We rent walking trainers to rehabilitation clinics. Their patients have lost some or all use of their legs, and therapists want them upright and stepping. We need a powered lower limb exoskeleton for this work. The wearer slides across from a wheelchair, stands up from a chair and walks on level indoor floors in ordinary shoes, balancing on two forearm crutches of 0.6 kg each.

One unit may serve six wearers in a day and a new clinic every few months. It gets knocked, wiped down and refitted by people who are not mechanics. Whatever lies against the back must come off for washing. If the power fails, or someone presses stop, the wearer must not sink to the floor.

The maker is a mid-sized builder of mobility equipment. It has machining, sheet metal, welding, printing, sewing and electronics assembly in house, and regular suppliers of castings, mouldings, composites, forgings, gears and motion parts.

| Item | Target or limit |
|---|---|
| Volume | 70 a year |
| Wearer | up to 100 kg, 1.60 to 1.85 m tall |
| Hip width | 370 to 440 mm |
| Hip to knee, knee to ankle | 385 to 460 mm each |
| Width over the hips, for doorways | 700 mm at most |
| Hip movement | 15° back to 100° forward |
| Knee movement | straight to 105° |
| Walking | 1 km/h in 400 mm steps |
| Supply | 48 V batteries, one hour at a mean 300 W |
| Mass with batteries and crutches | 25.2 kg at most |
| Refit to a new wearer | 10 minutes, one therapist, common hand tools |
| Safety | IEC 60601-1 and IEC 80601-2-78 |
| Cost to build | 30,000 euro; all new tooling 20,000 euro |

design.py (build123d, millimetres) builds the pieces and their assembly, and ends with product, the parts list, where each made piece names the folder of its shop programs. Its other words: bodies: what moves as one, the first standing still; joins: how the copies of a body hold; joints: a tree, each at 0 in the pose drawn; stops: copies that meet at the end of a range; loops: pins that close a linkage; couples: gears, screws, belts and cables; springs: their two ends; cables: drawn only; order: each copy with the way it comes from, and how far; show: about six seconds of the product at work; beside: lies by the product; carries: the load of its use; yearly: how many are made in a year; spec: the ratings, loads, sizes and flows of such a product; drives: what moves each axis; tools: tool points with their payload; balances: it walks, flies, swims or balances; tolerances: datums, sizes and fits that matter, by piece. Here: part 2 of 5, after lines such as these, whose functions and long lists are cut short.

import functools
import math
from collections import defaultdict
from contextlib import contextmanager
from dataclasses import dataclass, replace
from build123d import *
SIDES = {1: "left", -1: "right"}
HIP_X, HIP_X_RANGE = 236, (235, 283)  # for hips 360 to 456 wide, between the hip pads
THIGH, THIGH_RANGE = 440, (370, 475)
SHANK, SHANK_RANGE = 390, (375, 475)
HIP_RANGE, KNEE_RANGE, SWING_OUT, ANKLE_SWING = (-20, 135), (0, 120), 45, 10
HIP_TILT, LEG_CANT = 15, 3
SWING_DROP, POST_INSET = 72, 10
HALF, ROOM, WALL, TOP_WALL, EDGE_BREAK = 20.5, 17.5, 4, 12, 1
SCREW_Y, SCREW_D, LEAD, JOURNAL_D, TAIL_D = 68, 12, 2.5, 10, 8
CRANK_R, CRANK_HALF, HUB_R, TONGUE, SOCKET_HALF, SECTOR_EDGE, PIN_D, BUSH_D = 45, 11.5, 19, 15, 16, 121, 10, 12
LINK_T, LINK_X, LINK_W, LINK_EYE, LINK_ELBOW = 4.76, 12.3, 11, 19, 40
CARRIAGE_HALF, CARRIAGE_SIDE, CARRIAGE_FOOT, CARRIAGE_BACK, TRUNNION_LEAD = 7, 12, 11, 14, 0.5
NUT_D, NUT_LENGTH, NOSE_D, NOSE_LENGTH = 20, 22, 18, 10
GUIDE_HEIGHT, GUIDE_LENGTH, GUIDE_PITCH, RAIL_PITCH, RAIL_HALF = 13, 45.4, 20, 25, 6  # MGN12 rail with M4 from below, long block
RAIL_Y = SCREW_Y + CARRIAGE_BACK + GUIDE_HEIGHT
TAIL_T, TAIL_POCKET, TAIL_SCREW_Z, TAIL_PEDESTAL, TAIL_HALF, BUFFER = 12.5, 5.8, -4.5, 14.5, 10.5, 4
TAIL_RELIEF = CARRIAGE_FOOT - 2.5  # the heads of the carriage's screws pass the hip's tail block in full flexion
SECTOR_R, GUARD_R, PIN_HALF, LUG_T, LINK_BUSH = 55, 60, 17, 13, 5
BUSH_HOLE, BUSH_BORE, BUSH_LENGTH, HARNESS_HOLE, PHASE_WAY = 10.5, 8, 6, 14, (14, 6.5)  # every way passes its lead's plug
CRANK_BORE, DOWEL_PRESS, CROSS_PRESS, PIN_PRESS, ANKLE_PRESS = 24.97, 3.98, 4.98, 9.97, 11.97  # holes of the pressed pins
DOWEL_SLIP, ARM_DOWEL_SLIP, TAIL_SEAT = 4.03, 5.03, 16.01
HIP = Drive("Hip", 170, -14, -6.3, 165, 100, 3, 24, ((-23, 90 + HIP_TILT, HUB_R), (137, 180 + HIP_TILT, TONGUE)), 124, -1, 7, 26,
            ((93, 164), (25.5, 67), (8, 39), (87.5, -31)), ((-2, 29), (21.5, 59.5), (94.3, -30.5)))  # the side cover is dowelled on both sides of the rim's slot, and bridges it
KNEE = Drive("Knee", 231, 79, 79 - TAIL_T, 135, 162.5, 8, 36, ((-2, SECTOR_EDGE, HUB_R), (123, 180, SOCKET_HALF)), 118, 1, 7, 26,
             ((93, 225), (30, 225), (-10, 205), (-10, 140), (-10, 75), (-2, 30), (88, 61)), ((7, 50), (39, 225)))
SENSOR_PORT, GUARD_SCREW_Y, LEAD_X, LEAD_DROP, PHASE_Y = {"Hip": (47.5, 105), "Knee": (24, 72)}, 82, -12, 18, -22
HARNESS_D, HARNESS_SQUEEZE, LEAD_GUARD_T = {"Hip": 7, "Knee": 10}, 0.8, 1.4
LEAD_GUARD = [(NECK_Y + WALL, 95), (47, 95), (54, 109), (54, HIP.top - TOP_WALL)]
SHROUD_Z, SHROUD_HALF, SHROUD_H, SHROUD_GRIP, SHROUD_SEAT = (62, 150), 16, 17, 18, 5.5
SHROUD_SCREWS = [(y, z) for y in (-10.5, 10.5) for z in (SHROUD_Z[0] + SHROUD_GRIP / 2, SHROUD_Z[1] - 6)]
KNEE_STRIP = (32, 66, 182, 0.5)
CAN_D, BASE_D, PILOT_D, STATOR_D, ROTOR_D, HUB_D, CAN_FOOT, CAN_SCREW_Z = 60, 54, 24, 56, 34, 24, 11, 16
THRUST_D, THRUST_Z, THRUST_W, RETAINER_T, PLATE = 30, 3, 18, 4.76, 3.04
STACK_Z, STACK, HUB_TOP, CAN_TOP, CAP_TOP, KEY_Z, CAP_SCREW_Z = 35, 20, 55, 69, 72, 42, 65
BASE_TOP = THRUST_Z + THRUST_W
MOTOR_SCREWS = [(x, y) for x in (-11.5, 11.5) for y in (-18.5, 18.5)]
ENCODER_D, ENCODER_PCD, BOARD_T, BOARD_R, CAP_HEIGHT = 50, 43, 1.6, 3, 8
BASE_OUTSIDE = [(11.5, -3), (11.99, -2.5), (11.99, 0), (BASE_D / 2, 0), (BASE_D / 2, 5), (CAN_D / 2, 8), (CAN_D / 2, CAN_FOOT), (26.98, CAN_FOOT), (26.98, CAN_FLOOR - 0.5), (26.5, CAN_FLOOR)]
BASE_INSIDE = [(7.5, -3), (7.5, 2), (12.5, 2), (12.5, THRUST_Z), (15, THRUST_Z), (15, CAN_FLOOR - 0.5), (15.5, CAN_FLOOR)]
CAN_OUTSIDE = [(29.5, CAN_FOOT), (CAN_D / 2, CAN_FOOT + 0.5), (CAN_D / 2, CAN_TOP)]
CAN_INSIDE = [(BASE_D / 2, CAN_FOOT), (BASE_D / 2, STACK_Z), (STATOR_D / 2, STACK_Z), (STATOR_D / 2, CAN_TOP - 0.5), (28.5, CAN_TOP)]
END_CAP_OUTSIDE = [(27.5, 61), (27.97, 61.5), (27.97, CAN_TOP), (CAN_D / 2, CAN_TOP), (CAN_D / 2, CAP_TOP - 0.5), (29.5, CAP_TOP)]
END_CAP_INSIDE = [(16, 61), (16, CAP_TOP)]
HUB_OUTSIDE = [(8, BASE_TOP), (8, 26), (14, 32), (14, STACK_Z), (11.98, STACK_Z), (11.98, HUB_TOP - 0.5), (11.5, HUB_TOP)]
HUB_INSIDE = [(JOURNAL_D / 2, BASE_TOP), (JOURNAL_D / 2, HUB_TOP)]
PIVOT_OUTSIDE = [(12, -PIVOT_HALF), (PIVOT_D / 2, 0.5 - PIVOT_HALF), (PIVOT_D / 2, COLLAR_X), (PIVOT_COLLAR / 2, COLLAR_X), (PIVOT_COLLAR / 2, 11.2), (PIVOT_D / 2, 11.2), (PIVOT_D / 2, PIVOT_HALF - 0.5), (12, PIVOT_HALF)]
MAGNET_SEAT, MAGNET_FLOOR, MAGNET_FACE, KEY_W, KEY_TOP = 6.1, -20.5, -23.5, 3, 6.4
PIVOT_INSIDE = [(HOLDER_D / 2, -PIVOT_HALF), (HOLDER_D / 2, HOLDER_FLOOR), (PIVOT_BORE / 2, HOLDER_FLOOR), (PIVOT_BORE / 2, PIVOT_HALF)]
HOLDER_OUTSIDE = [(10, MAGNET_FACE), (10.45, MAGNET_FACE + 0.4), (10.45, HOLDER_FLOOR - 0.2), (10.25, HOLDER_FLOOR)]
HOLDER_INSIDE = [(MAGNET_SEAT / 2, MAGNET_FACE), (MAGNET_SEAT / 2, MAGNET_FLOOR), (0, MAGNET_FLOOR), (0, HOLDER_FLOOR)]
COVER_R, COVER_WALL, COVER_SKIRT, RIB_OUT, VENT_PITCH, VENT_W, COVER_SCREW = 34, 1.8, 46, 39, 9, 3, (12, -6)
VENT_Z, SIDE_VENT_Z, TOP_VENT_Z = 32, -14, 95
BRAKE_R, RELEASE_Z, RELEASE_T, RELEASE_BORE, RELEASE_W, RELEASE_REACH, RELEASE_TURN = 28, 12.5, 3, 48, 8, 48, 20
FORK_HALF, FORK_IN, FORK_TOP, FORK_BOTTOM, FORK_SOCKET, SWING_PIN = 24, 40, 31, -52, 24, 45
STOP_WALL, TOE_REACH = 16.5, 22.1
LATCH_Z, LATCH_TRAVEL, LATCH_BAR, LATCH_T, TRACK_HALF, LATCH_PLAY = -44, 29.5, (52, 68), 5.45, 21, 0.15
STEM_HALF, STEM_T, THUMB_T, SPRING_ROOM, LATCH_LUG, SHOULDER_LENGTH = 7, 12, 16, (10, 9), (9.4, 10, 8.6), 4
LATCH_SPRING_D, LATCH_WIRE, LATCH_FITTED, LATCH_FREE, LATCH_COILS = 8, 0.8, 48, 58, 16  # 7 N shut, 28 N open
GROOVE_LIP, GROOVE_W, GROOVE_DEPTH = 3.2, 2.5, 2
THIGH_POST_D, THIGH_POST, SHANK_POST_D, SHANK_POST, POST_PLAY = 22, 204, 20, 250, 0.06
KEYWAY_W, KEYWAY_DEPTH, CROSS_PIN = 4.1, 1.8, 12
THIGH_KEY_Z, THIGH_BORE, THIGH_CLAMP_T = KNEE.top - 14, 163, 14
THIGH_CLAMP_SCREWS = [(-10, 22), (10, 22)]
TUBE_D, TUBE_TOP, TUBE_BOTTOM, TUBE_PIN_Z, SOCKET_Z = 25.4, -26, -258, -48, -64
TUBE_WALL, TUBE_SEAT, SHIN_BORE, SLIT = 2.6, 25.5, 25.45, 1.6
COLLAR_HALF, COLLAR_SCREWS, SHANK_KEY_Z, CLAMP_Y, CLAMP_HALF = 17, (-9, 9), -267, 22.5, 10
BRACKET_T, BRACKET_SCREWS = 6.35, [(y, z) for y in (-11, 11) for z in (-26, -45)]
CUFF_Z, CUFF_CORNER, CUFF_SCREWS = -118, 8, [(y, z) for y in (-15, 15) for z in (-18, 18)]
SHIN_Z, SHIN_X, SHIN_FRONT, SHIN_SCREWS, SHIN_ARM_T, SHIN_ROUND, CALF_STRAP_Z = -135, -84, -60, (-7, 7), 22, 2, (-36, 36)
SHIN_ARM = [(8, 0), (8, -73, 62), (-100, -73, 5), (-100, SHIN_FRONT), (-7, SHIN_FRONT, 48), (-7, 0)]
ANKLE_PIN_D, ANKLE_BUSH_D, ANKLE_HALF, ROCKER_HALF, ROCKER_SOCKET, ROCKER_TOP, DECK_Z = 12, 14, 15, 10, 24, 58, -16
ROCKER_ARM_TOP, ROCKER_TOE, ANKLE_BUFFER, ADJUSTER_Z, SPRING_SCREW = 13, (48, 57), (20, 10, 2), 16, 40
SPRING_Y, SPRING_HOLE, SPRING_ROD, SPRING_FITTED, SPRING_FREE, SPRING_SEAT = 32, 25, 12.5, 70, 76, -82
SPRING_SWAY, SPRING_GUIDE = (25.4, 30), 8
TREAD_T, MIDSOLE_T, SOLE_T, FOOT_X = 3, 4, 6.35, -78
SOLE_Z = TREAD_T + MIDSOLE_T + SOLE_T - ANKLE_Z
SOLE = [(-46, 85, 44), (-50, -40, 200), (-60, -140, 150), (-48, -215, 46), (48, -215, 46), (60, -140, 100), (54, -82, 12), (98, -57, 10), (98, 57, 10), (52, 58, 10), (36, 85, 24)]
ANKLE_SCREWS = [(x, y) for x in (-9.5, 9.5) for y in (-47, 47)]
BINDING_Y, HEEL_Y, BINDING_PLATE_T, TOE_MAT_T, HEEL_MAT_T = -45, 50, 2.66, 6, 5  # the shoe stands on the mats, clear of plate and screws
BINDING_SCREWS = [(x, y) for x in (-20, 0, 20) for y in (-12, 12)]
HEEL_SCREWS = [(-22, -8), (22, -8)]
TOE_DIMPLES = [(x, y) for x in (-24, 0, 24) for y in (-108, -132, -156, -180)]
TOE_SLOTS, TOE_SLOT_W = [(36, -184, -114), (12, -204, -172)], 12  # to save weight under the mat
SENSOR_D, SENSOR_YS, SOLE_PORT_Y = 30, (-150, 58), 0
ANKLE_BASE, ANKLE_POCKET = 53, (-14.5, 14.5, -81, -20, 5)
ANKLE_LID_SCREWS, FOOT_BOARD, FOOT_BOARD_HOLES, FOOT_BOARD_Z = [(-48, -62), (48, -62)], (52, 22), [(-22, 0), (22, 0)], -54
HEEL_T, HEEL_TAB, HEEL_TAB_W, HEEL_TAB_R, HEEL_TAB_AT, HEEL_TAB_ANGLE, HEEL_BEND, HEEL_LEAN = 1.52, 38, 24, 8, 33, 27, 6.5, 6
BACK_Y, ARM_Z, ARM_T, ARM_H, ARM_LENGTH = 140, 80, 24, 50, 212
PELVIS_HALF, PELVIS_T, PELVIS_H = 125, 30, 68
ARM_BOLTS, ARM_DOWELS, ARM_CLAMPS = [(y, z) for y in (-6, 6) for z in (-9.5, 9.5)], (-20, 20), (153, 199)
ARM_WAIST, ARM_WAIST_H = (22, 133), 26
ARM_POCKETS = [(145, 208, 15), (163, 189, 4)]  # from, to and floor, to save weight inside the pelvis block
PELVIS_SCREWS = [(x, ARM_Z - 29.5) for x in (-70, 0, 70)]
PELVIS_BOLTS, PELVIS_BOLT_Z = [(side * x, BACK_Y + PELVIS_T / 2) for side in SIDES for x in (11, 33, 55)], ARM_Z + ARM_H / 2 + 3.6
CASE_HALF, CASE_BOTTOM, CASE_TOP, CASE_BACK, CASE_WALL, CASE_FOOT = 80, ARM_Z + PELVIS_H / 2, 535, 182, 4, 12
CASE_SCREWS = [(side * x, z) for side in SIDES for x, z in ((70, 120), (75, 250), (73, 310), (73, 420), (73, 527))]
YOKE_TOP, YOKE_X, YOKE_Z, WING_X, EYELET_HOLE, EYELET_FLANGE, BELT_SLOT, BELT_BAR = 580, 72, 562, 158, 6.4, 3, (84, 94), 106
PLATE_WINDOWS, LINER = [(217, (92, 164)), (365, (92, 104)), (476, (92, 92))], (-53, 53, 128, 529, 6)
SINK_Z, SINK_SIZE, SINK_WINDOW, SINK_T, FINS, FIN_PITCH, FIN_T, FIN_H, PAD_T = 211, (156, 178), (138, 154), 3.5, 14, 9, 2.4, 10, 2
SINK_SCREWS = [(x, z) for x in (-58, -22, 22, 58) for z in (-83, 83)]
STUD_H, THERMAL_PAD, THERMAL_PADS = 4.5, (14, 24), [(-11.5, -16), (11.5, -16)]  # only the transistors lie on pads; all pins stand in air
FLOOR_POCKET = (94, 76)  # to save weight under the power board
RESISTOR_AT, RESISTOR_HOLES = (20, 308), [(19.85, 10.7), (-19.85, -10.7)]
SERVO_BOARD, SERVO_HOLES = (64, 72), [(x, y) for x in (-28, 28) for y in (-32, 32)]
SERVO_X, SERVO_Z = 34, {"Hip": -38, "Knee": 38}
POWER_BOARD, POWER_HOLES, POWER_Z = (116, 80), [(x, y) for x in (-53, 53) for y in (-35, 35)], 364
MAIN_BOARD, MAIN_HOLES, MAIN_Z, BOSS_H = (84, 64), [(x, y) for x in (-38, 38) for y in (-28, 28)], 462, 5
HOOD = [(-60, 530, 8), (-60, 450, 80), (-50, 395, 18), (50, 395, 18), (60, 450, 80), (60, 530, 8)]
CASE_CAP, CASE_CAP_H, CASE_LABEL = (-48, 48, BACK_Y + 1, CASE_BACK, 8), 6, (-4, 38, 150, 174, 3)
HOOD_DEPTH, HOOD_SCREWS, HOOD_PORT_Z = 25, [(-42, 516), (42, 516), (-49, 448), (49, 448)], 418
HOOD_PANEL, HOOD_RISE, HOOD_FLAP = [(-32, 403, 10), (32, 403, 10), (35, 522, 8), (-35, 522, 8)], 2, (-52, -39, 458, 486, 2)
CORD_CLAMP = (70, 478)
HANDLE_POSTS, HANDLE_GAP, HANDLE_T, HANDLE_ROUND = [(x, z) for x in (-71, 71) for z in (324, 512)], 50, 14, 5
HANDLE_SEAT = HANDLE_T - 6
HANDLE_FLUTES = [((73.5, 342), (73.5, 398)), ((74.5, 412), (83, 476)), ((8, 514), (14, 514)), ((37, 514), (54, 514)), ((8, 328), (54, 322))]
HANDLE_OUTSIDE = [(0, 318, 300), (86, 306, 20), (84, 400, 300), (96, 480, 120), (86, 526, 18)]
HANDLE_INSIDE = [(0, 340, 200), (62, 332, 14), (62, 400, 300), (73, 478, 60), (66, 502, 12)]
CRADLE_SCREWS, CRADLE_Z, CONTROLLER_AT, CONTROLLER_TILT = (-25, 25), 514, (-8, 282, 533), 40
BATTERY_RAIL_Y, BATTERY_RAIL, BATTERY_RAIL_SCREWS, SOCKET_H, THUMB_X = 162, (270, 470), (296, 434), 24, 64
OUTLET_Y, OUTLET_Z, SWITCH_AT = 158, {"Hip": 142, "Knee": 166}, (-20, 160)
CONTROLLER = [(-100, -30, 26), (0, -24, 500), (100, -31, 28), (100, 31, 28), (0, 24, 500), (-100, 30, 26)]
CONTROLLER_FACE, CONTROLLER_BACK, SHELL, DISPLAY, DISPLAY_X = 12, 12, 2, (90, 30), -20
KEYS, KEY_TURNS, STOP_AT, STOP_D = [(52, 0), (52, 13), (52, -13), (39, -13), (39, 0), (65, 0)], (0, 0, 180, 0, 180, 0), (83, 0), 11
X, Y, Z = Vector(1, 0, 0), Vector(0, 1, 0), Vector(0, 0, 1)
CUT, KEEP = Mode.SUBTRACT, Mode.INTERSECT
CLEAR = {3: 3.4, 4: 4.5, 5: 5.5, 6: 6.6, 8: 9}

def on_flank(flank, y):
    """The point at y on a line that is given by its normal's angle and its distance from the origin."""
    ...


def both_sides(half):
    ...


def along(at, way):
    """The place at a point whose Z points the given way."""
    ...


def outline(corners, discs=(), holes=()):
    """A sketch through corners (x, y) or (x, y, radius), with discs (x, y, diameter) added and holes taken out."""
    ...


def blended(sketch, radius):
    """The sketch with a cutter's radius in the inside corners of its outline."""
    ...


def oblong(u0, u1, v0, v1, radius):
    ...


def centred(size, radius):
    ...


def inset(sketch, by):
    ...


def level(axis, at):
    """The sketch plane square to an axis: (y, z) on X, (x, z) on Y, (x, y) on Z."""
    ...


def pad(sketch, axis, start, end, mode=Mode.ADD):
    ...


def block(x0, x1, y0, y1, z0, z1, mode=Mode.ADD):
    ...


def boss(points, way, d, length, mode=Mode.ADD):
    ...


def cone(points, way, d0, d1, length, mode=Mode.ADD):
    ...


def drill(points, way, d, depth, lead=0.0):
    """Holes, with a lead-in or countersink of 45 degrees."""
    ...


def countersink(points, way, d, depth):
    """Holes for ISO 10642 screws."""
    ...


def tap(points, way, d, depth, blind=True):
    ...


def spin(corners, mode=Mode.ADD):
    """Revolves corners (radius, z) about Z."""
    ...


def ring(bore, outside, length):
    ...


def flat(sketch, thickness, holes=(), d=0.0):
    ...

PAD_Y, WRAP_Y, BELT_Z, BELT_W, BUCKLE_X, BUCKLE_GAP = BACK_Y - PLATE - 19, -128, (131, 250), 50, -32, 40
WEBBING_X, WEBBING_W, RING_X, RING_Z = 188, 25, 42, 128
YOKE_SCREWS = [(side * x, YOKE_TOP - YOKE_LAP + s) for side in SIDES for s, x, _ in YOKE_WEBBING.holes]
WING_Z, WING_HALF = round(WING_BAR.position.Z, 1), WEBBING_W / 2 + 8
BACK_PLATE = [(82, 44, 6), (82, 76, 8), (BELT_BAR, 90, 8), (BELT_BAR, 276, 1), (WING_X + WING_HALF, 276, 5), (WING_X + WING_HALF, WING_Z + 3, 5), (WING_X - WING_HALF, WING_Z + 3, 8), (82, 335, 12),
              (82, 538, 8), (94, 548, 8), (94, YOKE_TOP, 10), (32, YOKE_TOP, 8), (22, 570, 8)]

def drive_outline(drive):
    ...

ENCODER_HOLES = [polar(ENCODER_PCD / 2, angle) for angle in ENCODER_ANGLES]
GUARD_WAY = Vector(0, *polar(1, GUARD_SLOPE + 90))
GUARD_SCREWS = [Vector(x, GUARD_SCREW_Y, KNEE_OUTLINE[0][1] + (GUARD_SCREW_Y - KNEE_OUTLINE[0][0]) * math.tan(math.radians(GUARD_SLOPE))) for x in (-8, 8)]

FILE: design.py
def link(drive):
    """Cranked where it passes the bearing boss at full flexion."""
    edges = [[(0, off), (LINK_ELBOW, off - drive.bow, 30), (drive.link, off)] for off in (-LINK_W / 2, LINK_W / 2)]
    with BuildPart() as part:
        pad(blended(outline(edges[0] + edges[1][::-1], [(0, 0, LINK_EYE), (drive.link, 0, LINK_EYE)]), 5), Z, 0, LINK_T)
        drill([(0, 0, LINK_T), (drive.link, 0, LINK_T)], -Z, BUSH_D, LINK_T, 0.3)
    return part.part


def make_hip_link():
    return link(HIP)


def make_knee_link():
    return link(KNEE)


GUIDE_HOLES = [(x * GUIDE_PITCH / 2, z * GUIDE_PITCH / 2) for x in SIDES for z in SIDES]


def make_carriage():
    """Its trunnions lie on the screw's axis, so that the nut takes no moment."""
    with BuildPart() as part:
        block(-CARRIAGE_SIDE, CARRIAGE_SIDE, -13, CARRIAGE_BACK, -CARRIAGE_HALF, CARRIAGE_HALF)
        block(-13.5, 13.5, CARRIAGE_FOOT, CARRIAGE_BACK, -14, 14)
        boss([(-PIN_HALF, 0, 0)], X, PIN_D - 0.02, 2 * PIN_HALF)
        chamfer([part.edges().sort_by(Axis.X)[k] for k in (0, -1)], TRUNNION_LEAD)
        tap([(0, 0, CARRIAGE_HALF)], -Z, NOSE_D, 2 * CARRIAGE_HALF, False)  # M18 x 1
        drill([(x, CARRIAGE_BACK, z) for x, z in GUIDE_HOLES], -Y, CLEAR[3], CARRIAGE_BACK - CARRIAGE_FOOT)
    return part.part


def make_tail_block():
    """It stands on the knee housing's floor, and holds the flexion buffer up, so that the guide block stays clear of it."""
    reach = RAIL_Y - SCREW_Y
    with BuildPart() as part:
        pad(outline(both_sides([(TAIL_HALF, -TAIL_HALF, 8), (TAIL_HALF, 10, 5), (RAIL_HALF, 17, 5), (RAIL_HALF, reach)])), Z, -TAIL_T, 0)
        boss([(0, 0, 0)], Z, NUT_D, TAIL_PEDESTAL)
        block(-11, 11, reach - 3.5, reach, -TAIL_T, 3.5 - TAIL_T, CUT)
        drill([(0, 0, -TAIL_T)], Z, TAIL_SEAT, TAIL_POCKET, 0.4)  # bearing 688, G7: it floats between lip and floor
        drill([(0, 0, TAIL_PEDESTAL)], -Z, 13, TAIL_T + TAIL_PEDESTAL)
        tap([(0, reach, TAIL_SCREW_Z)], -Y, 4, 8)
    return part.part


def make_hip_tail_block():
    """Its head holds the bearing right under the flexion buffer, and its arm dives under the guide block to the rail's wall."""
    reach, floor, bottom = RAIL_Y - SCREW_Y, HIP.floor - HIP.tail, 2 * TAIL_SCREW_Z
    arm = [(9, TAIL_PEDESTAL), (TAIL_HALF, TAIL_PEDESTAL), (TAIL_HALF, 9.5, 3), (13.3, 6.7), (13.3, 0, 3), (reach, 0), (reach, bottom), (13, bottom), (9, -2.5)]
    with BuildPart() as part:
        pad(outline(arm), X, -RAIL_HALF, RAIL_HALF)
        block(-TAIL_HALF, TAIL_HALF, -TAIL_HALF, TAIL_HALF, floor, TAIL_PEDESTAL)
        for side in SIDES:
            block(side * RAIL_HALF, side * TAIL_HALF, TAIL_RELIEF, TAIL_HALF, floor, TAIL_PEDESTAL, CUT)
        drill([(0, 0, floor)], Z, TAIL_SEAT, TAIL_POCKET)  # bearing 688, G7
        drill([(0, 0, floor)], Z, 13, TAIL_PEDESTAL)
        tap([(0, reach, TAIL_SCREW_Z)], -Y, 4, 8)
    return part.part


def make_bearing_housing():
    """It holds the screw's thrust pair, and its spigot carries the motor can."""
    with BuildPart() as part:
        spin(BASE_OUTSIDE + BASE_INSIDE[::-1])
        drill([(x, y, 0) for x, y in MOTOR_SCREWS], Z, CLEAR[4], BASE_TOP)
        pad(Pos(0, PHASE_Y) * centred(PHASE_WAY, 3.25), Z, 0, BASE_TOP, CUT)
        for side in SIDES:
            tap([(side * BASE_D / 2, 0, CAN_SCREW_Z)], -side * X, 3, 6)
    return part.part


def make_motor_can():
    """It comes off with its bonded stator, and so frees the bearing housing's screws."""
    with BuildPart() as part:
        spin(CAN_OUTSIDE + CAN_INSIDE[::-1])
        for side in SIDES:
            drill([(side * CAN_D / 2, 0, z) for z in (CAN_SCREW_Z, CAP_SCREW_Z)], -side * X, CLEAR[3], 4)
    return part.part


def make_bearing_retainer():
    """It bears on the outer rings alone, and is thick enough for the whole preload of its screws."""
    with BuildPart() as part:
        boss([(0, 0, 0)], Z, 53, RETAINER_T)
        drill([(0, 0, 0)], Z, 25, RETAINER_T)
        drill([(x, y, 0) for x, y in MOTOR_SCREWS], Z, CLEAR[4], RETAINER_T)
        pad(oblong(-PHASE_WAY[0] / 2, PHASE_WAY[0] / 2, PHASE_Y - 12, PHASE_Y + 3.5, 3.5), Z, 0, RETAINER_T, CUT)
    return part.part


def make_rotor_hub():
    with BuildPart() as part:
        spin(HUB_OUTSIDE + HUB_INSIDE[::-1])
        block(0, KEY_TOP, -KEY_W / 2, KEY_W / 2, BASE_TOP, HUB_TOP, CUT)  # keyway, DIN 6885
    return part.part


def make_motor_end_cap():
    with BuildPart() as part:
        spin(END_CAP_OUTSIDE + END_CAP_INSIDE[::-1])
        tap([(x, y, CAP_TOP) for x, y in ENCODER_HOLES], -Z, 3, 11, False)
        for side in SIDES:
            tap([(side * STATOR_D / 2, 0, CAP_SCREW_Z)], -side * X, 3, 6)
    return part.part


def make_encoder_spacer():
    with BuildPart() as part:
        boss([(0, 0, 0)], Z, ENCODER_D + 2, PLATE)
        drill([(0, 0, 0)], Z, 33, PLATE)
        drill([(x, y, 0) for x, y in ENCODER_HOLES], Z, CLEAR[3], PLATE)
    return part.part


def make_pivot_pin():
    """Hardened and ground, for the needles run on it. It is pressed into the crank up to its collar."""
    with BuildPart() as part:
        spin(PIVOT_OUTSIDE + PIVOT_INSIDE[::-1])
    return part.part


def make_magnet_holder():
    """It keeps the encoder's magnet away from the pivot pin's steel."""
    with BuildPart() as part:
        spin(HOLDER_OUTSIDE + HOLDER_INSIDE[::-1])
    return part.part


def make_pivot_cap():
    height, rim = CAP_HEIGHT - BOARD_T, ENCODER_D / 2
    with BuildPart() as part:
        spin([(17, 0), (rim + 0.8, 0), (rim + 0.8, 0.2 - BOARD_T), (rim + 2, 0.2 - BOARD_T), (rim + 2, height, 2), (0, height), (0, height - 1.6), (17, height - 1.6)])
        drill([(x, y, 0) for x, y in ENCODER_HOLES], Z, CLEAR[3], height)
        drill([(x, y, 2) for x, y in ENCODER_HOLES], Z, 6.4, height)
        block(-2.5, 2.5, 15, 30, 0, 4.5, CUT)
    return part.part


def cover_body(drive, wall):
    """The motor cover's outside or, with a wall, its room: a barrel that runs out into the housing's flat sides, and a rib over the leads."""
    radius, top, rib = COVER_R - wall, drive.cover - wall, drive.rib

    def section(z, half, out):
        return level(Z, z) * oblong(wall - half, half - wall, rib * 12, rib * (out - wall), 4 - wall)

    with BuildPart() as part:
        spin([(0, -COVER_SKIRT - wall), (19 - wall, -COVER_SKIRT - wall), (radius + 0.5, -8, 90), (radius, top - 34, 120), (radius - 3.5, top, 13 - wall), (0, top)])
        loft([section(-COVER_SKIRT - 2 + wall, 19, RIB_OUT - 2), section(12, 19, RIB_OUT + 1), section(24 - wall, 15, 30)], ruled=True)
        loft([section(0, 7, RIB_OUT - 1.5), section(CAP_TOP + drive.brake + 6, 7, RIB_OUT - 2.5), section(drive.cover - 9 - wall, 6, 28)], ruled=True)
    return part.part


def vents(middle, length, lowest, count):
    with BuildSketch() as sketch, Locations(*[(middle, lowest + k * VENT_PITCH) for k in range(count)]):
        SlotOverall(length, VENT_W)
    return sketch.sketch


def cover_screws(drive):
    """Where the halves are screwed to the housing, and to each other."""
    return (COVER_SCREW[0] * -drive.rib, COVER_SCREW[1]), (-drive.rib * 12, drive.cover - 7.5)


@functools.cache
def cover_half(drive):
    low, high = cover_screws(drive)
    with BuildPart() as part:
        add(cover_body(drive, 0))
        add(cover_body(drive, COVER_WALL), mode=CUT)
        pad(outline(both_sides([(0, -COVER_SKIRT + 7, 7), (23.5, -14, 20), (24.5, 0.3), (60, 0.3), (60, -70)])), X, HALF + 0.1, 60, CUT)
        boss([(HALF, *low)], X, 9, 9)
        add(cover_body(drive, 0.5) & along((0, *high), X) * ring(1, 9, COVER_R))
        pad(Pos(-SCREW_Y, -drive.top) * inset(drive_outline(drive), -0.3), X, -HALF - 0.3, HALF + 0.3, CUT)
        block(-HALF - 0.3, HALF + 0.3, 0, -drive.rib * 60, -70, 0.3, CUT)
        boss([(HALF, *low)], X, 9, 1)
        block(0, 60, -60, 60, -70, 200, KEEP)
        pad(vents(18, 17, VENT_Z, drive.vents), Y, -45, 45, CUT)
        pad(vents(drive.rib * 6, 16, SIDE_VENT_Z, 4), X, 23.5, 45, CUT)
        if drive.brake:
            pad(vents(14, 8, TOP_VENT_Z, 2), Y, 0, 45, CUT)
            pad(Pos(0, CAP_TOP + RELEASE_Z + RELEASE_T / 2) * centred((27, RELEASE_T + 1.6), 1.5), X, 23.5, 45, CUT)  # for the release lever
        drill([(HALF, *low)], X, CLEAR[3], 20)
        drill([(HALF + 3, *low)], X, 6.4, 20)
        drill([(0, 0, drive.cover)], -Z, 6, 0.6)
    return part.part


def motor_cover(drive, side):
    high = cover_screws(drive)[1]
    with BuildPart() as part:
        add(cover_half(drive))
        if side > 0:
            drill([(0, *high)], X, 3.2, 4)
            drill([(3, *high)], X, 6.2, 40)
        else:
            drill([(0, *high)], X, 2.3, 9)
            mirror(about=Plane.YZ, mode=Mode.REPLACE)
    return part.part


def make_hip_motor_cover_a():
    return motor_cover(HIP, 1)


def make_hip_motor_cover_b():
    return motor_cover(HIP, -1)


def make_knee_motor_cover_a():
    return motor_cover(KNEE, 1)


def make_knee_motor_cover_b():
    return motor_cover(KNEE, -1)


def make_knee_guard():
    """Keeps fingers and clothes from crank and links."""
    with BuildPart() as part:
        boss([(-HALF, 0, 0)], X, 2 * GUARD_R, 2 * HALF)
        fillet(part.edges().filter_by(GeomType.CIRCLE), 3)
        pad(outline([(30, 0), (GUARD_R - 0.5, -2), (74, 43), (89, 49.5), (89, 56), (30, 56)]), X, -HALF, HALF)
        pad(outline([(20, 0), (GUARD_R - 3, -2), (74, 51), (74, 60), (20, 60)]), X, -ROOM - 0.7, ROOM + 0.7, CUT)
        boss([(-ROOM - 0.7, 0, 0)], X, 2 * GUARD_R - 5, 2 * ROOM + 1.4, CUT)
        pad(outline([(0, 0), (-30, -70), (120, -70), (120, 70), (60, 70)]), X, -HALF, HALF, KEEP)
        block(-ROOM - 0.7, ROOM + 0.7, -40, 19, -70, 0, CUT)
        pad(inset(drive_outline(KNEE), -0.3), X, -HALF, HALF, CUT)
        boss(GUARD_SCREWS, -GUARD_WAY, 8, 3)
        drill(GUARD_SCREWS, -GUARD_WAY, CLEAR[3], 6)
    return part.part


def make_lead_guard():
    """A partition that keeps the hip's leads and motor plug from carriage and links"""
    foot, heel, knee, top = LEAD_GUARD
    back = top[0] - LEAD_GUARD_T
    inside = [(top[0] - 4, top[1]), (top[0] - 4, top[1] - 2), (back, top[1] - 4), (back, knee[1] + 0.3), (heel[0] - 0.6, heel[1] + 4), (foot[0] + 2.5, foot[1] + 5), (foot[0] + 1.5, foot[1] + 16), (foot[0], foot[1] + 16)]
    with BuildPart() as part:
        pad(outline(LEAD_GUARD + inside), X, 1.2 - ROOM, ROOM - 1.2)
    return part.part


def make_harness_shroud():
    """It lies over the knee's port. Its screws press two ribs into the jacket of the harness, and the leads split behind them."""
    (low, high), d = SHROUD_Z, HARNESS_D["Knee"]

    def arch(half, height, radius):
        return outline(both_sides([(half, 0), (half, height, radius)]))

    with BuildPart() as part:
        pad(arch(SHROUD_HALF, SHROUD_H, 11), Z, low, high)
        fillet([edge for edge in part.faces().filter_by(Axis.Z).edges() if edge.center().Y > 1], 2)
        pad(arch(SHROUD_HALF - SHELL, SHROUD_H - SHELL, 11 - SHELL), Z, low + SHROUD_GRIP, high - 12, CUT)
        pad(arch(d / 2 + 0.2, d - HARNESS_SQUEEZE, 4), Z, low, low + SHROUD_GRIP, CUT)
        for k in range(3):
            pad(arch(d / 2 + 0.2, d + 0.4, d / 2), Z, low + 7 * k, low + 7 * k + 4, CUT)
        drill([(x, 0, z) for x, z in SHROUD_SCREWS], Y, CLEAR[3], SHROUD_SEAT)
        drill([(x, SHROUD_SEAT, z) for x, z in SHROUD_SCREWS], Y, 6.4, SHROUD_H)
    return part.part


def make_knee_strip():
    """It covers the heads of the rail's screws."""
    width, low, high, thick = KNEE_STRIP
    return flat(oblong(-width / 2, width / 2, low, high, 3), thick)


# ---------------------------------------------------------------- legs
POST_AT = Pos(-POST_INSET, 0, 0) * Rot(0, LEG_CANT, 0)
POST_WAY = Vector(math.sin(math.radians(LEG_CANT)), 0, math.cos(math.radians(LEG_CANT)))


def make_swing_fork():
    """Its bridge bears on the tongue and takes the moment of stance; the latch keeps it there. Swung out, the tongue's toe lies flat on the pocket's floor."""
    gap = TONGUE + 0.1
    with BuildPart() as part:
        pad(outline(both_sides([(17, FORK_BOTTOM), (FORK_HALF, -18, 20), (FORK_HALF, FORK_TOP, 6)])), X, -FORK_IN, CRANK_HALF)
        pad(outline([(CRANK_HALF, FORK_TOP), (-STOP_WALL, FORK_TOP), (-STOP_WALL, 3, 8), (-28, -14, 8), (-FORK_IN, -19, 2), (-FORK_IN, FORK_BOTTOM), (CRANK_HALF, FORK_BOTTOM)]), Y, -FORK_HALF, FORK_HALF, KEEP)
        block(-CRANK_HALF, CRANK_HALF, -gap, gap, 0, FORK_TOP, CUT)
        pad(oblong(-gap, gap, -TOE_REACH - 0.4, 10, 5), X, -STOP_WALL, CRANK_HALF, CUT)
        pad(oblong(-gap, gap, -3, 10, 5), X, -FORK_IN, CRANK_HALF, CUT)
        pad(Pos(0, LATCH_Z) * centred(LATCH_LUG[:2], 0.5), X, CRANK_HALF, CRANK_HALF + LATCH_LUG[2])  # the latch spring's seat
        drill([(0, FORK_HALF, 0)], -Y, PIN_PRESS, 2 * FORK_HALF, 0.4)
        drill([(POST_AT * Pos(0, 0, -FORK_SOCKET)).position], -POST_WAY, THIGH_POST_D, 40)
        drill([(POST_AT * Pos(0, FORK_HALF, -FORK_SOCKET - CROSS_PIN)).position], -Y, CROSS_PRESS, 2 * FORK_HALF)
        for side in SIDES:
            for top, half in ((CRANK_HALF, TRACK_HALF), (CRANK_HALF - GROOVE_LIP, TRACK_HALF - GROOVE_DEPTH)):  # the latch runs flush with the cheeks
                block(CRANK_HALF - GROOVE_LIP - GROOVE_W, top, side * half, side * FORK_IN, FORK_BOTTOM, FORK_TOP, CUT)
        tap([(CRANK_HALF + LATCH_LUG[2], 0, LATCH_Z)], -X, 4, 7)
        tap([(-FORK_IN, y, z) for y, z in BRACKET_SCREWS], X, 6, 11)
    return part.part


def make_swing_latch():
    """A spring in its stem shoots its bar up across the tongue as the leg is swung shut; a thumb on the ledge pushes it down. Its hooks run in the fork's grooves and take the load."""
    low, high = LATCH_BAR
    cheek, hook = TRACK_HALF + LATCH_PLAY, LATCH_PLAY - GROOVE_LIP - GROOVE_W
    with BuildPart() as part:
        pad(outline(both_sides([(STEM_HALF, -6, 1), (STEM_HALF, low, 5), (FORK_HALF, low, 1.5), (FORK_HALF, high, 1.5)])), Z, hook, LATCH_T)
        pad(oblong(-STEM_HALF, STEM_HALF, -6, low + 4, 1), Z, 0, STEM_T)
        pad(oblong(-STEM_HALF, STEM_HALF, low, low + 4, 1), Z, 0, THUMB_T)
        block(GROOVE_DEPTH - cheek, cheek - GROOVE_DEPTH, -7, high, hook, 0, CUT)
        block(-cheek, cheek, -7, high, -GROOVE_LIP - 0.1, 0, CUT)
        pad(oblong(-SPRING_ROOM[0] / 2, SPRING_ROOM[0] / 2, -10, LATCH_LUG[1] / 2 + LATCH_FITTED, 1.25), Z, 0, SPRING_ROOM[1], CUT)
        pad(oblong(-2.6, 2.6, -2.5, LATCH_TRAVEL + 2.5, 2.6), Z, 0, STEM_T, CUT)
    return part.part


def make_latch_spring():
    return ring(LATCH_SPRING_D - 2 * LATCH_WIRE, LATCH_SPRING_D, LATCH_FITTED)


CUFF_TAPS = [(y, CUFF_Z + z) for y, z in CUFF_SCREWS]


def make_thigh_bracket():
    with BuildPart() as part:
        pad(outline(both_sides([(22, CUFF_Z - 26, 8), (22, -60, 20), (18, -19, 6)])), Z, 0, BRACKET_T)
        drill([(y, z, 0) for y, z in BRACKET_SCREWS], Z, CLEAR[6], BRACKET_T)
        tap([(y, z, 0) for y, z in CUFF_TAPS], Z, 5, BRACKET_T, False)
    return part.part


THIGH_KEYWAY = [length - SWING_DROP - FORK_SOCKET - THIGH_KEY_Z for length in THIGH_RANGE]
SHANK_KEYWAY = [length + SHANK_KEY_Z - ROCKER_SOCKET for length in SHANK_RANGE]
THIGH_TICKS = [THIGH_RANGE[0] - SWING_DROP - FORK_SOCKET - KNEE.top - THIGH_CLAMP_T + 10 * k for k in range(11)]
SHANK_TICKS = [SHANK_RANGE[0] + TUBE_BOTTOM - COLLAR_HALF - ROCKER_SOCKET + 10 * k for k in range(11)]
POST_BORES, TICK_W, TICK_DEPTH = {THIGH_POST_D: 13, SHANK_POST_D: 12}, 1.6, 0.2


def post_outside(d, length):
    radius = (d - POST_PLAY) / 2
    return [(radius - 0.6, 0), (radius, 0.6), (radius, length - 0.6), (radius - 0.6, length)]


def post(d, length, keyway, ticks):
    """The ends of its keyway stop the slide; the ticks give the length."""
    with BuildPart() as part:
        spin(post_outside(d, length) + [(POST_BORES[d] / 2, length), (POST_BORES[d] / 2, 0)])
        pad(oblong(-KEYWAY_W / 2, KEYWAY_W / 2, keyway[0] - 2, keyway[1] + 2, KEYWAY_W / 2), Y, d / 2 - KEYWAY_DEPTH, d, CUT)
        drill([(0, d, CROSS_PIN)], -Y, CROSS_PRESS, 2 * d)
        with Locations(*[(0, -d / 2, z) for z in ticks]):
            Box(d, 2 * TICK_DEPTH, TICK_W, mode=CUT)
    return part.part


def make_thigh_post():
    return post(THIGH_POST_D, THIGH_POST, THIGH_KEYWAY, THIGH_TICKS)


def make_shank_post():
    return post(SHANK_POST_D, SHANK_POST, SHANK_KEYWAY, SHANK_TICKS)


def collar(sketch, radius, way, z0, z1, bore, screws, edge=0):
    """A body with a bore and a slit lug, drawn shut by M6 screws from +X."""
    pad(blended(sketch + oblong(-CLAMP_HALF, CLAMP_HALF, 0, way * (CLAMP_Y + 7), 2 + edge / 2), radius), Z, z0, z1)
    if edge:
        fillet(faces().filter_by(Axis.Z).edges(), edge)
    drill([(0, 0, z1)], -Z, bore, z1 - z0, 0.4)
    block(-SLIT / 2, SLIT / 2, 0, way * 40, z0, z1, CUT)
    drill([(CLAMP_HALF, way * CLAMP_Y, z) for z in screws], -X, CLEAR[6], CLAMP_HALF)
    tap([(0, way * CLAMP_Y, z) for z in screws], -X, 6, CLAMP_HALF, False)


def make_thigh_clamp():
    with BuildPart() as part:
        collar(outline([(-16, 0), (16, 0), (16, 28, 5), (-16, 28, 5)], [(0, 0, 32)]), 5, -1, 0, THIGH_CLAMP_T, THIGH_POST_D, [THIGH_CLAMP_T / 2])
        drill([(x, y, 0) for x, y in THIGH_CLAMP_SCREWS], Z, CLEAR[4], THIGH_CLAMP_T)
        drill([(0, 0, 0)], Z, THIGH_POST_D, THIGH_CLAMP_T, 0.4)
    return part.part


def make_shank_clamp():
    """A cross slit frees the lower half, which grips the post, from the upper one on the tube."""
    with BuildPart() as part:
        collar(outline([], [(0, 0, 33)]), 5, 1, -COLLAR_HALF, COLLAR_HALF, SHANK_POST_D, COLLAR_SCREWS)
        block(-20, 20, 0, 40, -SLIT, 0, CUT)
        drill([(0, 0, COLLAR_HALF)], -Z, TUBE_SEAT, COLLAR_HALF, 0.4)
        tap([(0, -17, SHANK_KEY_Z - TUBE_BOTTOM)], Y, 6, 9, False)
    return part.part


def make_shank_tube():
    with BuildPart() as part:
        boss([(0, 0, TUBE_BOTTOM)], Z, TUBE_D, TUBE_TOP - TUBE_BOTTOM)
        drill([(0, 0, TUBE_BOTTOM)], Z, TUBE_D - 2 * TUBE_WALL, TUBE_TOP - TUBE_BOTTOM)
        drill([(TUBE_D, 0, TUBE_PIN_Z)], -X, CROSS_PRESS, 2 * TUBE_D)
    return part.part


def make_shin_bracket():
    half = SHIN_ARM_T / 2
    with BuildPart() as part:
        collar(outline(SHIN_ARM, [(0, 0, 35)]), 5, 1, -half, half, SHIN_BORE, [0], SHIN_ROUND)
        tap([(SHIN_X + x, SHIN_FRONT, 0) for x in SHIN_SCREWS], -Y, 5, 13, False)
    return part.part

def make_ankle_rocker():
    """Its arms ride on the springs, and their toes land flat on the buffers."""
    toe = [on_flank((90 + ANKLE_SWING, DECK_Z + ANKLE_BUFFER[2]), y) for y in ROCKER_TOE]
    with BuildPart() as part:
        pad(blended(outline(both_sides([(12, -2), (ROCKER_TOE[0], -2, 3), *toe, (ROCKER_TOE[1], 4, 4), (42, ROCKER_ARM_TOP, 4), (14, ROCKER_ARM_TOP, 3), (14, ROCKER_TOP)]), [(0, 0, 26)]), 5), X, -ROCKER_HALF, ROCKER_HALF)
        block(-12, 18, -14, 14, 19, ROCKER_TOP)
        drill([POST_WAY * ROCKER_SOCKET], POST_WAY, SHANK_POST_D, 40)
        drill([POST_WAY * (ROCKER_SOCKET + CROSS_PIN) + Y * 14], -Y, CROSS_PRESS, 28)
        drill([(ROCKER_HALF, 0, 0)], -X, ANKLE_BUSH_D, 2 * ROCKER_HALF, 0.4)
        tap([(0, side * SPRING_Y, ROCKER_ARM_TOP) for side in SIDES], -Z, 8, ROCKER_ARM_TOP + 2, False)
    return part.part


def make_ankle_block():
    with BuildPart() as part:
        pad(outline(both_sides([(ANKLE_BASE, SOLE_Z), (ANKLE_BASE, -40, 10), (ROCKER_TOE[1], -26, 10), (ROCKER_TOE[1], -4, 6), (42, 8, 10), (16, 16, 16)])), X, -ANKLE_HALF, ANKLE_HALF)
        block(-ROCKER_HALF - 0.2, ROCKER_HALF + 0.2, -60, 60, DECK_Z, 20, CUT)
        for side in SIDES:
            pad(Pos(0, side * (SPRING_Y - 0.5)) * centred(SPRING_SWAY, SPRING_SWAY[0] / 2), Z, SPRING_SEAT + SPRING_GUIDE, 20, CUT)
        drill([(0, side * SPRING_Y, SPRING_SEAT) for side in SIDES], Z, SPRING_HOLE, SPRING_GUIDE)
        drill([(-ANKLE_HALF, 0, 0)], X, ANKLE_PRESS, 2 * ANKLE_HALF, 0.4)
        pad(oblong(*ANKLE_POCKET), X, -ANKLE_HALF, ANKLE_HALF - 4, CUT)
        tap([(x, y, SOLE_Z) for x, y in ANKLE_SCREWS], Z, 5, 11)
        tap([(-ANKLE_HALF, y, z) for y, z in ANKLE_LID_SCREWS], X, 3, 7)
        drill([(0, SOLE_PORT_Y, SOLE_Z)], Z, BUSH_HOLE, 6)
    return part.part


def make_ankle_lid():
    with BuildPart() as part:
        pad(outline(both_sides([(ANKLE_BASE - 0.5, -82, 4), (ANKLE_BASE - 0.5, -54, 6), (20, -17, 6)])), X, -ANKLE_HALF - 2, -ANKLE_HALF)
        drill([(-ANKLE_HALF, y, z) for y, z in ANKLE_LID_SCREWS], -X, CLEAR[3], 2)
        boss([(-ANKLE_HALF, 0, FOOT_BOARD_Z + z) for z, _ in FOOT_BOARD_HOLES], X, 7, 9)
        drill([(-ANKLE_HALF, 0, FOOT_BOARD_Z + z) for z, _ in FOOT_BOARD_HOLES], X, 2.3, 9)
        pad(oblong(-6, 6, -26.5, -21.5, 2.5), X, -HALF, 0, CUT)
    return part.part


def make_ankle_adjuster():
    """The thumb piece of the front spring's screw. The two screws set the ankle's rest position and, by their preload, its stiffness."""
    with BuildPart() as part:
        boss([(-8, 0, 12)], X, 28, 16)
        block(-8, 8, -14, 14, -4, 0, CUT)
        drill([(8, 0, 17)], -X, 10, 16, 1)
        tap([(0, 0, 0)], Z, 8, 15, False)
    return part.part


def make_ankle_spring():
    return ring(SPRING_ROD + 0.4, SPRING_HOLE - 0.6, SPRING_FITTED)


SPRING_CAP_OUTSIDE, SPRING_CAP_INSIDE = [(5.7, -7), (SPRING_ROD / 2, -6.5), (SPRING_ROD / 2, 0), (10, 0), (10, 5)], [(0, -7), (0, 0), (4.05, 0), (4.05, 5)]
HANDLE_POST_OUTSIDE, HANDLE_POST_INSIDE = [(8.5, 0), (8.5, HANDLE_GAP)], [(3.3, 0), (3.3, HANDLE_GAP)]


def make_spring_cap():
    with BuildPart() as part:
        spin(SPRING_CAP_OUTSIDE + SPRING_CAP_INSIDE[::-1])
    return part.part


SOLE_BOLTS = [(x - FOOT_X, y) for x, y in ANKLE_SCREWS]
SOLE_TAPS = [(x, BINDING_Y + y) for x, y in BINDING_SCREWS] + [(x, HEEL_Y + y) for x, y in HEEL_SCREWS]


def make_footplate():
    with BuildPart() as part:
        pad(outline(SOLE), Z, 0, SOLE_T)
        for side, (x, *ends) in [(side, slot) for side in SIDES for slot in TOE_SLOTS]:
            pad(Pos(side * x, 0) * oblong(-TOE_SLOT_W / 2, TOE_SLOT_W / 2, *ends, TOE_SLOT_W / 2), Z, 0, SOLE_T, CUT)
        drill([(x, y, 0) for x, y in SOLE_BOLTS], Z, CLEAR[5], SOLE_T)
        drill([(-FOOT_X, SOLE_PORT_Y, 0)], Z, BUSH_HOLE + 0.4, SOLE_T)
        tap([(x, y, 0) for x, y in SOLE_TAPS], Z, 3, SOLE_T, False)
    return part.part


def make_midsole():
    """With windows for the load sensors, their tails and the screw heads"""
    with BuildPart() as part:
        pad(outline(SOLE), Z, 0, MIDSOLE_T)
        drill([(x, y, 0) for x, y in SOLE_BOLTS], Z, 11, MIDSOLE_T)
        drill([(0, y, 0) for y in SENSOR_YS], Z, SENSOR_D + 1, MIDSOLE_T)
        block(7, 13, *SENSOR_YS, 0, MIDSOLE_T, CUT)
        block(10, 4 - FOOT_X, SOLE_PORT_Y - 4, SOLE_PORT_Y + 4, 0, MIDSOLE_T, CUT)
    return part.part


def make_tread():
    return flat(outline(SOLE), TREAD_T, SOLE_BOLTS, 11)


def make_toe_mat():
    return flat(outline(both_sides([(48, -84, 4), (57, -140, 100), (46, -212, 44)])), TOE_MAT_T, TOE_DIMPLES, 8)


HEEL_BASE = both_sides([(32, -18, 5), (32, 12, 8), *[tuple((Rot(0, 0, -HEEL_TAB_ANGLE) * Pos(x, HEEL_TAB_AT)).position)[:2] for x in (HEEL_TAB_W / 2, -HEEL_TAB_W / 2)], (0, 30)])


def heel_tab(side, foot, root):
    """From foot to root it is straight; above, it leans toward the other tab."""
    half, top = HEEL_TAB_W / 2, root + HEEL_TAB
    corners = [(-half, foot), (half, foot), (half, root + 12, 10), (half + HEEL_LEAN, top - 12, 10), (half + HEEL_LEAN, top, 4), (HEEL_LEAN - half, top, HEEL_TAB_R), (-half, root + 12, 30)]
    return outline([(side * x, *rest) for x, *rest in corners])


def make_heel_cup():
    outer = HEEL_BEND + HEEL_T
    back, top, tabs = HEEL_TAB_AT + outer, outer + HEEL_TAB, {}
    for side in SIDES:
        with BuildPart() as tabs[side]:
            pad(outline([(HEEL_TAB_AT - 1, 0), (back, 0, outer), (back, top), (back - HEEL_T, top), (back - HEEL_T, HEEL_T, HEEL_BEND), (HEEL_TAB_AT - 1, HEEL_T)]), X, -HEEL_TAB_W, HEEL_TAB_W)
            pad(heel_tab(side, 0, outer), Y, 0, back, KEEP)
    with BuildPart() as part:
        pad(outline(HEEL_BASE), Z, 0, HEEL_T)
        for side, tab in tabs.items():
            add(tab.part, rotation=(0, 0, side * HEEL_TAB_ANGLE))
        drill([(x, y, 0) for x, y in HEEL_SCREWS], Z, CLEAR[3], HEEL_T)
    return part.part


def make_heel_mat():
    return flat(outline(both_sides([(31, -17, 4), (31, 29, 24)])), HEEL_MAT_T, HEEL_SCREWS, 8)


def make_binding_plate():
    with BuildPart() as part:
        pad(centred((66, 50), 5), Z, 0, BINDING_PLATE_T)
        countersink([(x, y, BINDING_PLATE_T) for x, y in BINDING_SCREWS], -Z, 3, BINDING_PLATE_T)
    return part.part


# ---------------------------------------------------------------- torso
def make_pelvis_block():
    """A channel for the hip arms; the ends of its slots limit the hip width"""
    with BuildPart() as part:
        pad(oblong(-PELVIS_HALF, PELVIS_HALF, ARM_Z - PELVIS_H / 2, ARM_Z + PELVIS_H / 2, 4), Y, BACK_Y, BACK_Y + PELVIS_T)
        block(-PELVIS_HALF, PELVIS_HALF, BACK_Y, BACK_Y + ARM_T, ARM_Z - ARM_H / 2, ARM_Z + ARM_H / 2, CUT)
        near, far = HIP_X_RANGE[0] - HALF - ARM_CLAMPS[1] - 4, HIP_X_RANGE[1] - HALF - ARM_CLAMPS[0] + 4
        for side in SIDES:
            pad(oblong(side * near, side * far, ARM_Z - 4.2, ARM_Z + 4.2, 4.2), Y, BACK_Y, BACK_Y + PELVIS_T, CUT)
            block(side * BELT_SLOT[0], side * PELVIS_HALF, BACK_Y, BACK_Y + 2.5, ARM_Z, CASE_BOTTOM, CUT)  # for the lower belt
        tap([(x, BACK_Y, z) for x, z in PELVIS_SCREWS], Y, 4, 11)
        drill([(x, y, PELVIS_BOLT_Z) for x, y in PELVIS_BOLTS], Z, CLEAR[6], PELVIS_H)
        drill([(x, y, PELVIS_BOLT_Z) for x, y in PELVIS_BOLTS], -Z, 12, PELVIS_H)  # the screws go in from below, through the lower flange
    return part.part


def make_hip_arm():
    """It runs along -X from the face that the hip drive is bolted to. Its free span is a solid waist, which takes the drive's twist."""
    with BuildPart() as part:
        block(-ARM_LENGTH, 0, 0.2 - ARM_T / 2, ARM_T / 2, 0.04 - ARM_H / 2, ARM_H / 2 - 0.04)
        for side in SIDES:
            pad(oblong(-ARM_WAIST[1], -ARM_WAIST[0], side * ARM_WAIST_H / 2, side * ARM_H, 12), Y, -ARM_T, ARM_T, CUT)
        for start, end, floor in ARM_POCKETS:
            pad(oblong(-end, -start, 4 - ARM_H / 2, ARM_H / 2 - 4, 6), Y, -ARM_T, ARM_T / 2 - floor, CUT)
        tap([(0, y, z) for y, z in ARM_BOLTS], -X, 6, 14)
        drill([(0, 0, z) for z in ARM_DOWELS], -X, CROSS_PRESS, 10, 0.3)
        tap([(-x, ARM_T / 2, 0) for x in ARM_CLAMPS], -Y, 8, ARM_T, False)
    return part.part


def make_back_plate():
    with BuildPart() as part:
        pad(outline(both_sides(BACK_PLATE)), Z, 0, PLATE)
        for middle, size in PLATE_WINDOWS:
            pad(Pos(0, middle) * centred(size, 20), Z, 0, PLATE, CUT)
        countersink([(x, z, PLATE) for x, z in PELVIS_SCREWS + CASE_SCREWS], -Z, 4, PLATE)
        tap([(x, z, 0) for x, z in YOKE_SCREWS], Z, 3, PLATE, False)
        for side in SIDES:  # belts and shoulder webbing go through slots and pull on bars
            for z in BELT_Z:
                pad(oblong(side * BELT_SLOT[0], side * BELT_SLOT[1], z - BELT_W / 2 - 2, z + BELT_W / 2 + 2, 3), Z, 0, PLATE, CUT)
            pad(Pos(side * WING_X, WING_Z - 6) * centred((WEBBING_W + 4, 6), 2), Z, 0, PLATE, CUT)
        pad(oblong(-14, 14, YOKE_Z - 7, YOKE_Z + 2, 4.5), Z, 0, PLATE, CUT)  # for the storage hook
    return part.part


def make_case_liner():
    """It shuts the back plate's windows, so that the case is closed toward the wearer"""
    return flat(oblong(*LINER), 1)


def make_electronics_case():
    """The torso's spine, bolted by its foot to the pelvis block and open to the front. The pads of its walls take the screws of back plate, handle and battery rails."""
    inner, floor = CASE_HALF - CASE_WALL, CASE_BACK - CASE_WALL
    wall = [(inner, CASE_BOTTOM + CASE_FOOT, 6), (inner, 238, 6), (70, 244, 5), (70, 256, 5), (inner, 262, 6), (inner, 284, 6), (65, 292, 5), (65, 330, 5), (inner, 338, 6), (inner, 408, 6), (67, 415, 5), (67, 439, 5),
            (inner, 446, 6), (inner, 498, 6), (58, 508, 6), (56, CASE_TOP - CASE_WALL, 6)]
    with BuildPart() as part:
        pad(oblong(-CASE_HALF, CASE_HALF, CASE_BOTTOM, CASE_TOP, 5), Y, BACK_Y, CASE_BACK)
        pad(outline(both_sides(wall)), Y, BACK_Y, floor, CUT)
        pad(Pos(0, POWER_Z) * centred(FLOOR_POCKET, 10), Y, floor, floor + CASE_WALL / 2, CUT)
        pad(Pos(0, SINK_Z) * centred(SINK_WINDOW, 6), Y, BACK_Y, CASE_BACK, CUT)
        pad(oblong(-30, 30, HOOD_PORT_Z - 7, MAIN_Z + 48, 7), Y, floor, CASE_BACK, CUT)
        tap([(x, y, CASE_BOTTOM) for x, y in PELVIS_BOLTS], Z, 6, CASE_FOOT, False)
        holes = [(x, SINK_Z + z) for x, z in SINK_SCREWS] + [(x, POWER_Z + z) for x, z in POWER_HOLES] + [(x, MAIN_Z + z) for x, z in MAIN_HOLES] + HOOD_SCREWS
        holes += [(RESISTOR_AT[0] + x, RESISTOR_AT[1] + z) for x, z in RESISTOR_HOLES] + [CORD_CLAMP]
        tap([(x, CASE_BACK, z) for x, z in holes], -Y, 3, CASE_WALL, False)
        tap([(x, BACK_Y, z) for x, z in CASE_SCREWS], Y, 4, 11)
        tap([(x, CASE_BACK, z) for x, z in HANDLE_POSTS], -Y, 6, 14)
        for side in SIDES:
            tap([(side * CASE_HALF, BATTERY_RAIL_Y, z) for z in BATTERY_RAIL_SCREWS], -side * X, 4, 10)
            tap([(side * CASE_HALF, OUTLET_Y, z) for z in OUTLET_Z.values()], -side * X, 16, CASE_WALL + 1, False)  # M16 x 1.5
            drill([(side * CASE_HALF, BATTERY_RAIL_Y, BATTERY_RAIL[1] + SOCKET_H / 2)], -side * X, 12.2, CASE_WALL)
        tap([(side * THUMB_X, BATTERY_RAIL_Y, CASE_TOP) for side in SIDES], -Z, 5, 10)
        drill([(*SWITCH_AT, CASE_TOP)], -Z, 12.2, CASE_WALL)
    return part.part


SERVO_PLACES = [(side * SERVO_X, z) for side in SIDES for z in SERVO_Z.values()]


def make_heat_sink():
    with BuildPart() as part:
        pad(centred(SINK_SIZE, 5), Y, 0, SINK_T)
        with Locations(*[((k - (FINS - 1) / 2) * FIN_PITCH, SINK_T + FIN_H / 2, 0) for k in range(FINS)]):
            Box(FIN_T, FIN_H, SINK_WINDOW[1] - 4)
        studs = [(x + u, -STUD_H, z + v) for x, z in SERVO_PLACES for u, v in SERVO_HOLES]
        boss(studs, Y, 6.5, STUD_H)
        tap(studs, Y, 3, 5.5)
        for x, z, u, v in [(*place, *at) for place in SERVO_PLACES for at in THERMAL_PADS]:
            pad(Pos(x + u, z + v) * centred(THERMAL_PAD, 1), Y, PAD_T - STUD_H, 0)
        drill([(x, 0, z) for x, z in SINK_SCREWS], Y, CLEAR[3], SINK_T)
    return part.part


def make_electronics_cover():
    top, shape = CASE_BACK + HOOD_DEPTH, outline(HOOD)
    with BuildPart() as part:
        loft([level(Y, CASE_BACK) * inset(shape, 0.1), level(Y, top - 4) * inset(shape, 2), level(Y, top) * inset(shape, 6)], ruled=True)
        loft([level(Y, CASE_BACK) * inset(shape, 2.2), level(Y, top - 5) * inset(shape, 4), level(Y, top - 2.4) * inset(shape, 7)], ruled=True, mode=CUT)
        boss([(x, CASE_BACK, z) for x, z in HOOD_SCREWS], Y, 10, HOOD_DEPTH - 1)
        drill([(x, CASE_BACK, z) for x, z in HOOD_SCREWS], Y, CLEAR[3], 4)
        drill([(x, CASE_BACK + 4, z) for x, z in HOOD_SCREWS], Y, 6.6, HOOD_DEPTH)
        loft([level(Y, top) * outline(HOOD_PANEL), level(Y, top + HOOD_RISE) * inset(outline(HOOD_PANEL), 4)], ruled=True)
        pad(inset(outline(HOOD_PANEL), 5), Y, top - 3, top - 0.4, CUT)
        cone([(0, top + HOOD_RISE, 474)], Y, 52, 48, 1.5)  # the badge's seat
        pad(oblong(-26, 26, 420, 429, 4.5), Y, top + HOOD_RISE, top + HOOD_RISE + 1)
        pad(oblong(*HOOD_FLAP), Y, top, top + 1)  # the flap of the service port
        drill([(HOOD_FLAP[1], top + 1, (HOOD_FLAP[2] + HOOD_FLAP[3]) / 2)], -Y, 5, 1.6)
        pad(oblong(CASE_BACK - 4, CASE_BACK + 13, 483, 490, 3.5), X, 50, 70, CUT)
    return part.part


def make_case_cap():
    """It lies round the power switch, and has a seat for the rating plate."""
    top = CASE_TOP + CASE_CAP_H
    with BuildPart() as part:
        pad(oblong(*CASE_CAP), Z, CASE_TOP, top)
        fillet(part.faces().sort_by(Axis.Z)[-1].edges(), 3)
        pad(inset(oblong(*CASE_CAP), 4), Z, CASE_TOP, top - 2.5, CUT)
        pad(oblong(*CASE_LABEL), Z, top - 0.5, top, CUT)
        drill([(*SWITCH_AT, top)], -Z, 19, CASE_CAP_H, 1)
    return part.part


def make_handle_frame():
    with BuildPart() as part:
        pad(outline(both_sides(HANDLE_OUTSIDE)), Y, 0, HANDLE_T)
        pad(outline(both_sides(HANDLE_INSIDE)), Y, 0, HANDLE_T, CUT)
        fillet(part.faces().filter_by(Axis.Y).edges(), HANDLE_ROUND)
        with BuildSketch(mode=Mode.PRIVATE) as flutes:  # on the side toward the case
            for side, (start, end) in [(side, flute) for side in SIDES for flute in HANDLE_FLUTES]:
                SlotCenterPoint((side * (start[0] + end[0]) / 2, (start[1] + end[1]) / 2), (side * end[0], end[1]), 10)
        pad(flutes.sketch, Y, 0, HANDLE_T - 4, CUT)
        drill([(x, 0, z) for x, z in HANDLE_POSTS], Y, CLEAR[6], HANDLE_T)
        drill([(x, HANDLE_SEAT, z) for x, z in HANDLE_POSTS], Y, 11, HANDLE_T)
        tap([(x, HANDLE_T, CRADLE_Z) for x in CRADLE_SCREWS], -Y, 4, 9)
    return part.part


def make_handle_post():
    with BuildPart() as part:
        spin(HANDLE_POST_OUTSIDE + HANDLE_POST_INSIDE[::-1])
    return part.part


HANDLE_BACK = CASE_BACK + HANDLE_GAP + HANDLE_T
CONTROLLER_PLACE = Pos(CONTROLLER_AT) * Rot(-CONTROLLER_TILT, 0, 180)


def make_controller_cradle():
    """A sloping tray that reaches under all keys. Its lips lie in the controller's waist, and two clips snap over its shoulders and hold about 15 N."""
    def side_view(*corners):
        return [tuple((CONTROLLER_PLACE * Pos(0, v, w - CONTROLLER_BACK)).position)[1:] for v, w in corners]

    waist, end = CONTROLLER_AT[0], CONTROLLER_AT[0] - STOP_AT[0] - 9
    with BuildPart() as part:
        pad(outline([(HANDLE_BACK, 530), (HANDLE_BACK, CRADLE_Z - 8), (HANDLE_BACK + 3, CRADLE_Z - 8), (HANDLE_BACK + 3, CRADLE_Z + 7), *side_view((0, -3), (-30, -3), (-30, 0), (30, 0), (30, -3))]), X, -32, 32)
        pad(outline(side_view(*both_sides([(20, -7), (20, 0)]))), X, end, -32)
        for side in SIDES:
            for x0, x1 in ((-32, waist - 10), (waist + 10, 32)):
                pad(outline(side_view((side * 26.8, 0), (side * 26.8, 11), (side * 30, 11), (side * 30, 0))), X, x0, x1)
            clip = [(25.3, 0), (25.3, 20.3), (24.3, 21.9), (24.3, 22.5), (25.8, 26), (27.7, 26), (27.7, 0)]
            pad(outline(side_view(*[(side * v, w) for v, w in clip])), X, waist - 8, waist + 8)
        drill([(x, HANDLE_BACK, CRADLE_Z) for x in CRADLE_SCREWS], Y, CLEAR[4], 3)
        drill([(x, HANDLE_BACK + 3, CRADLE_Z) for x in CRADLE_SCREWS], Y, 8.4, 70)
    return part.part


def controller_shell(way, height):
    with BuildPart() as room:
        pad(inset(outline(CONTROLLER), SHELL), Z, 0, way * (height - SHELL))
        fillet(room.faces().sort_by(Axis.Z)[-(way > 0)].edges(), 3)
    with BuildPart() as part:
        pad(outline(CONTROLLER), Z, 0, way * height)
        fillet(part.faces().sort_by(Axis.Z)[-(way > 0)].edges(), 5)
        add(room.part, mode=CUT)
        drill([(-105, 0, -4)], X, 6, 12)
    return part.part
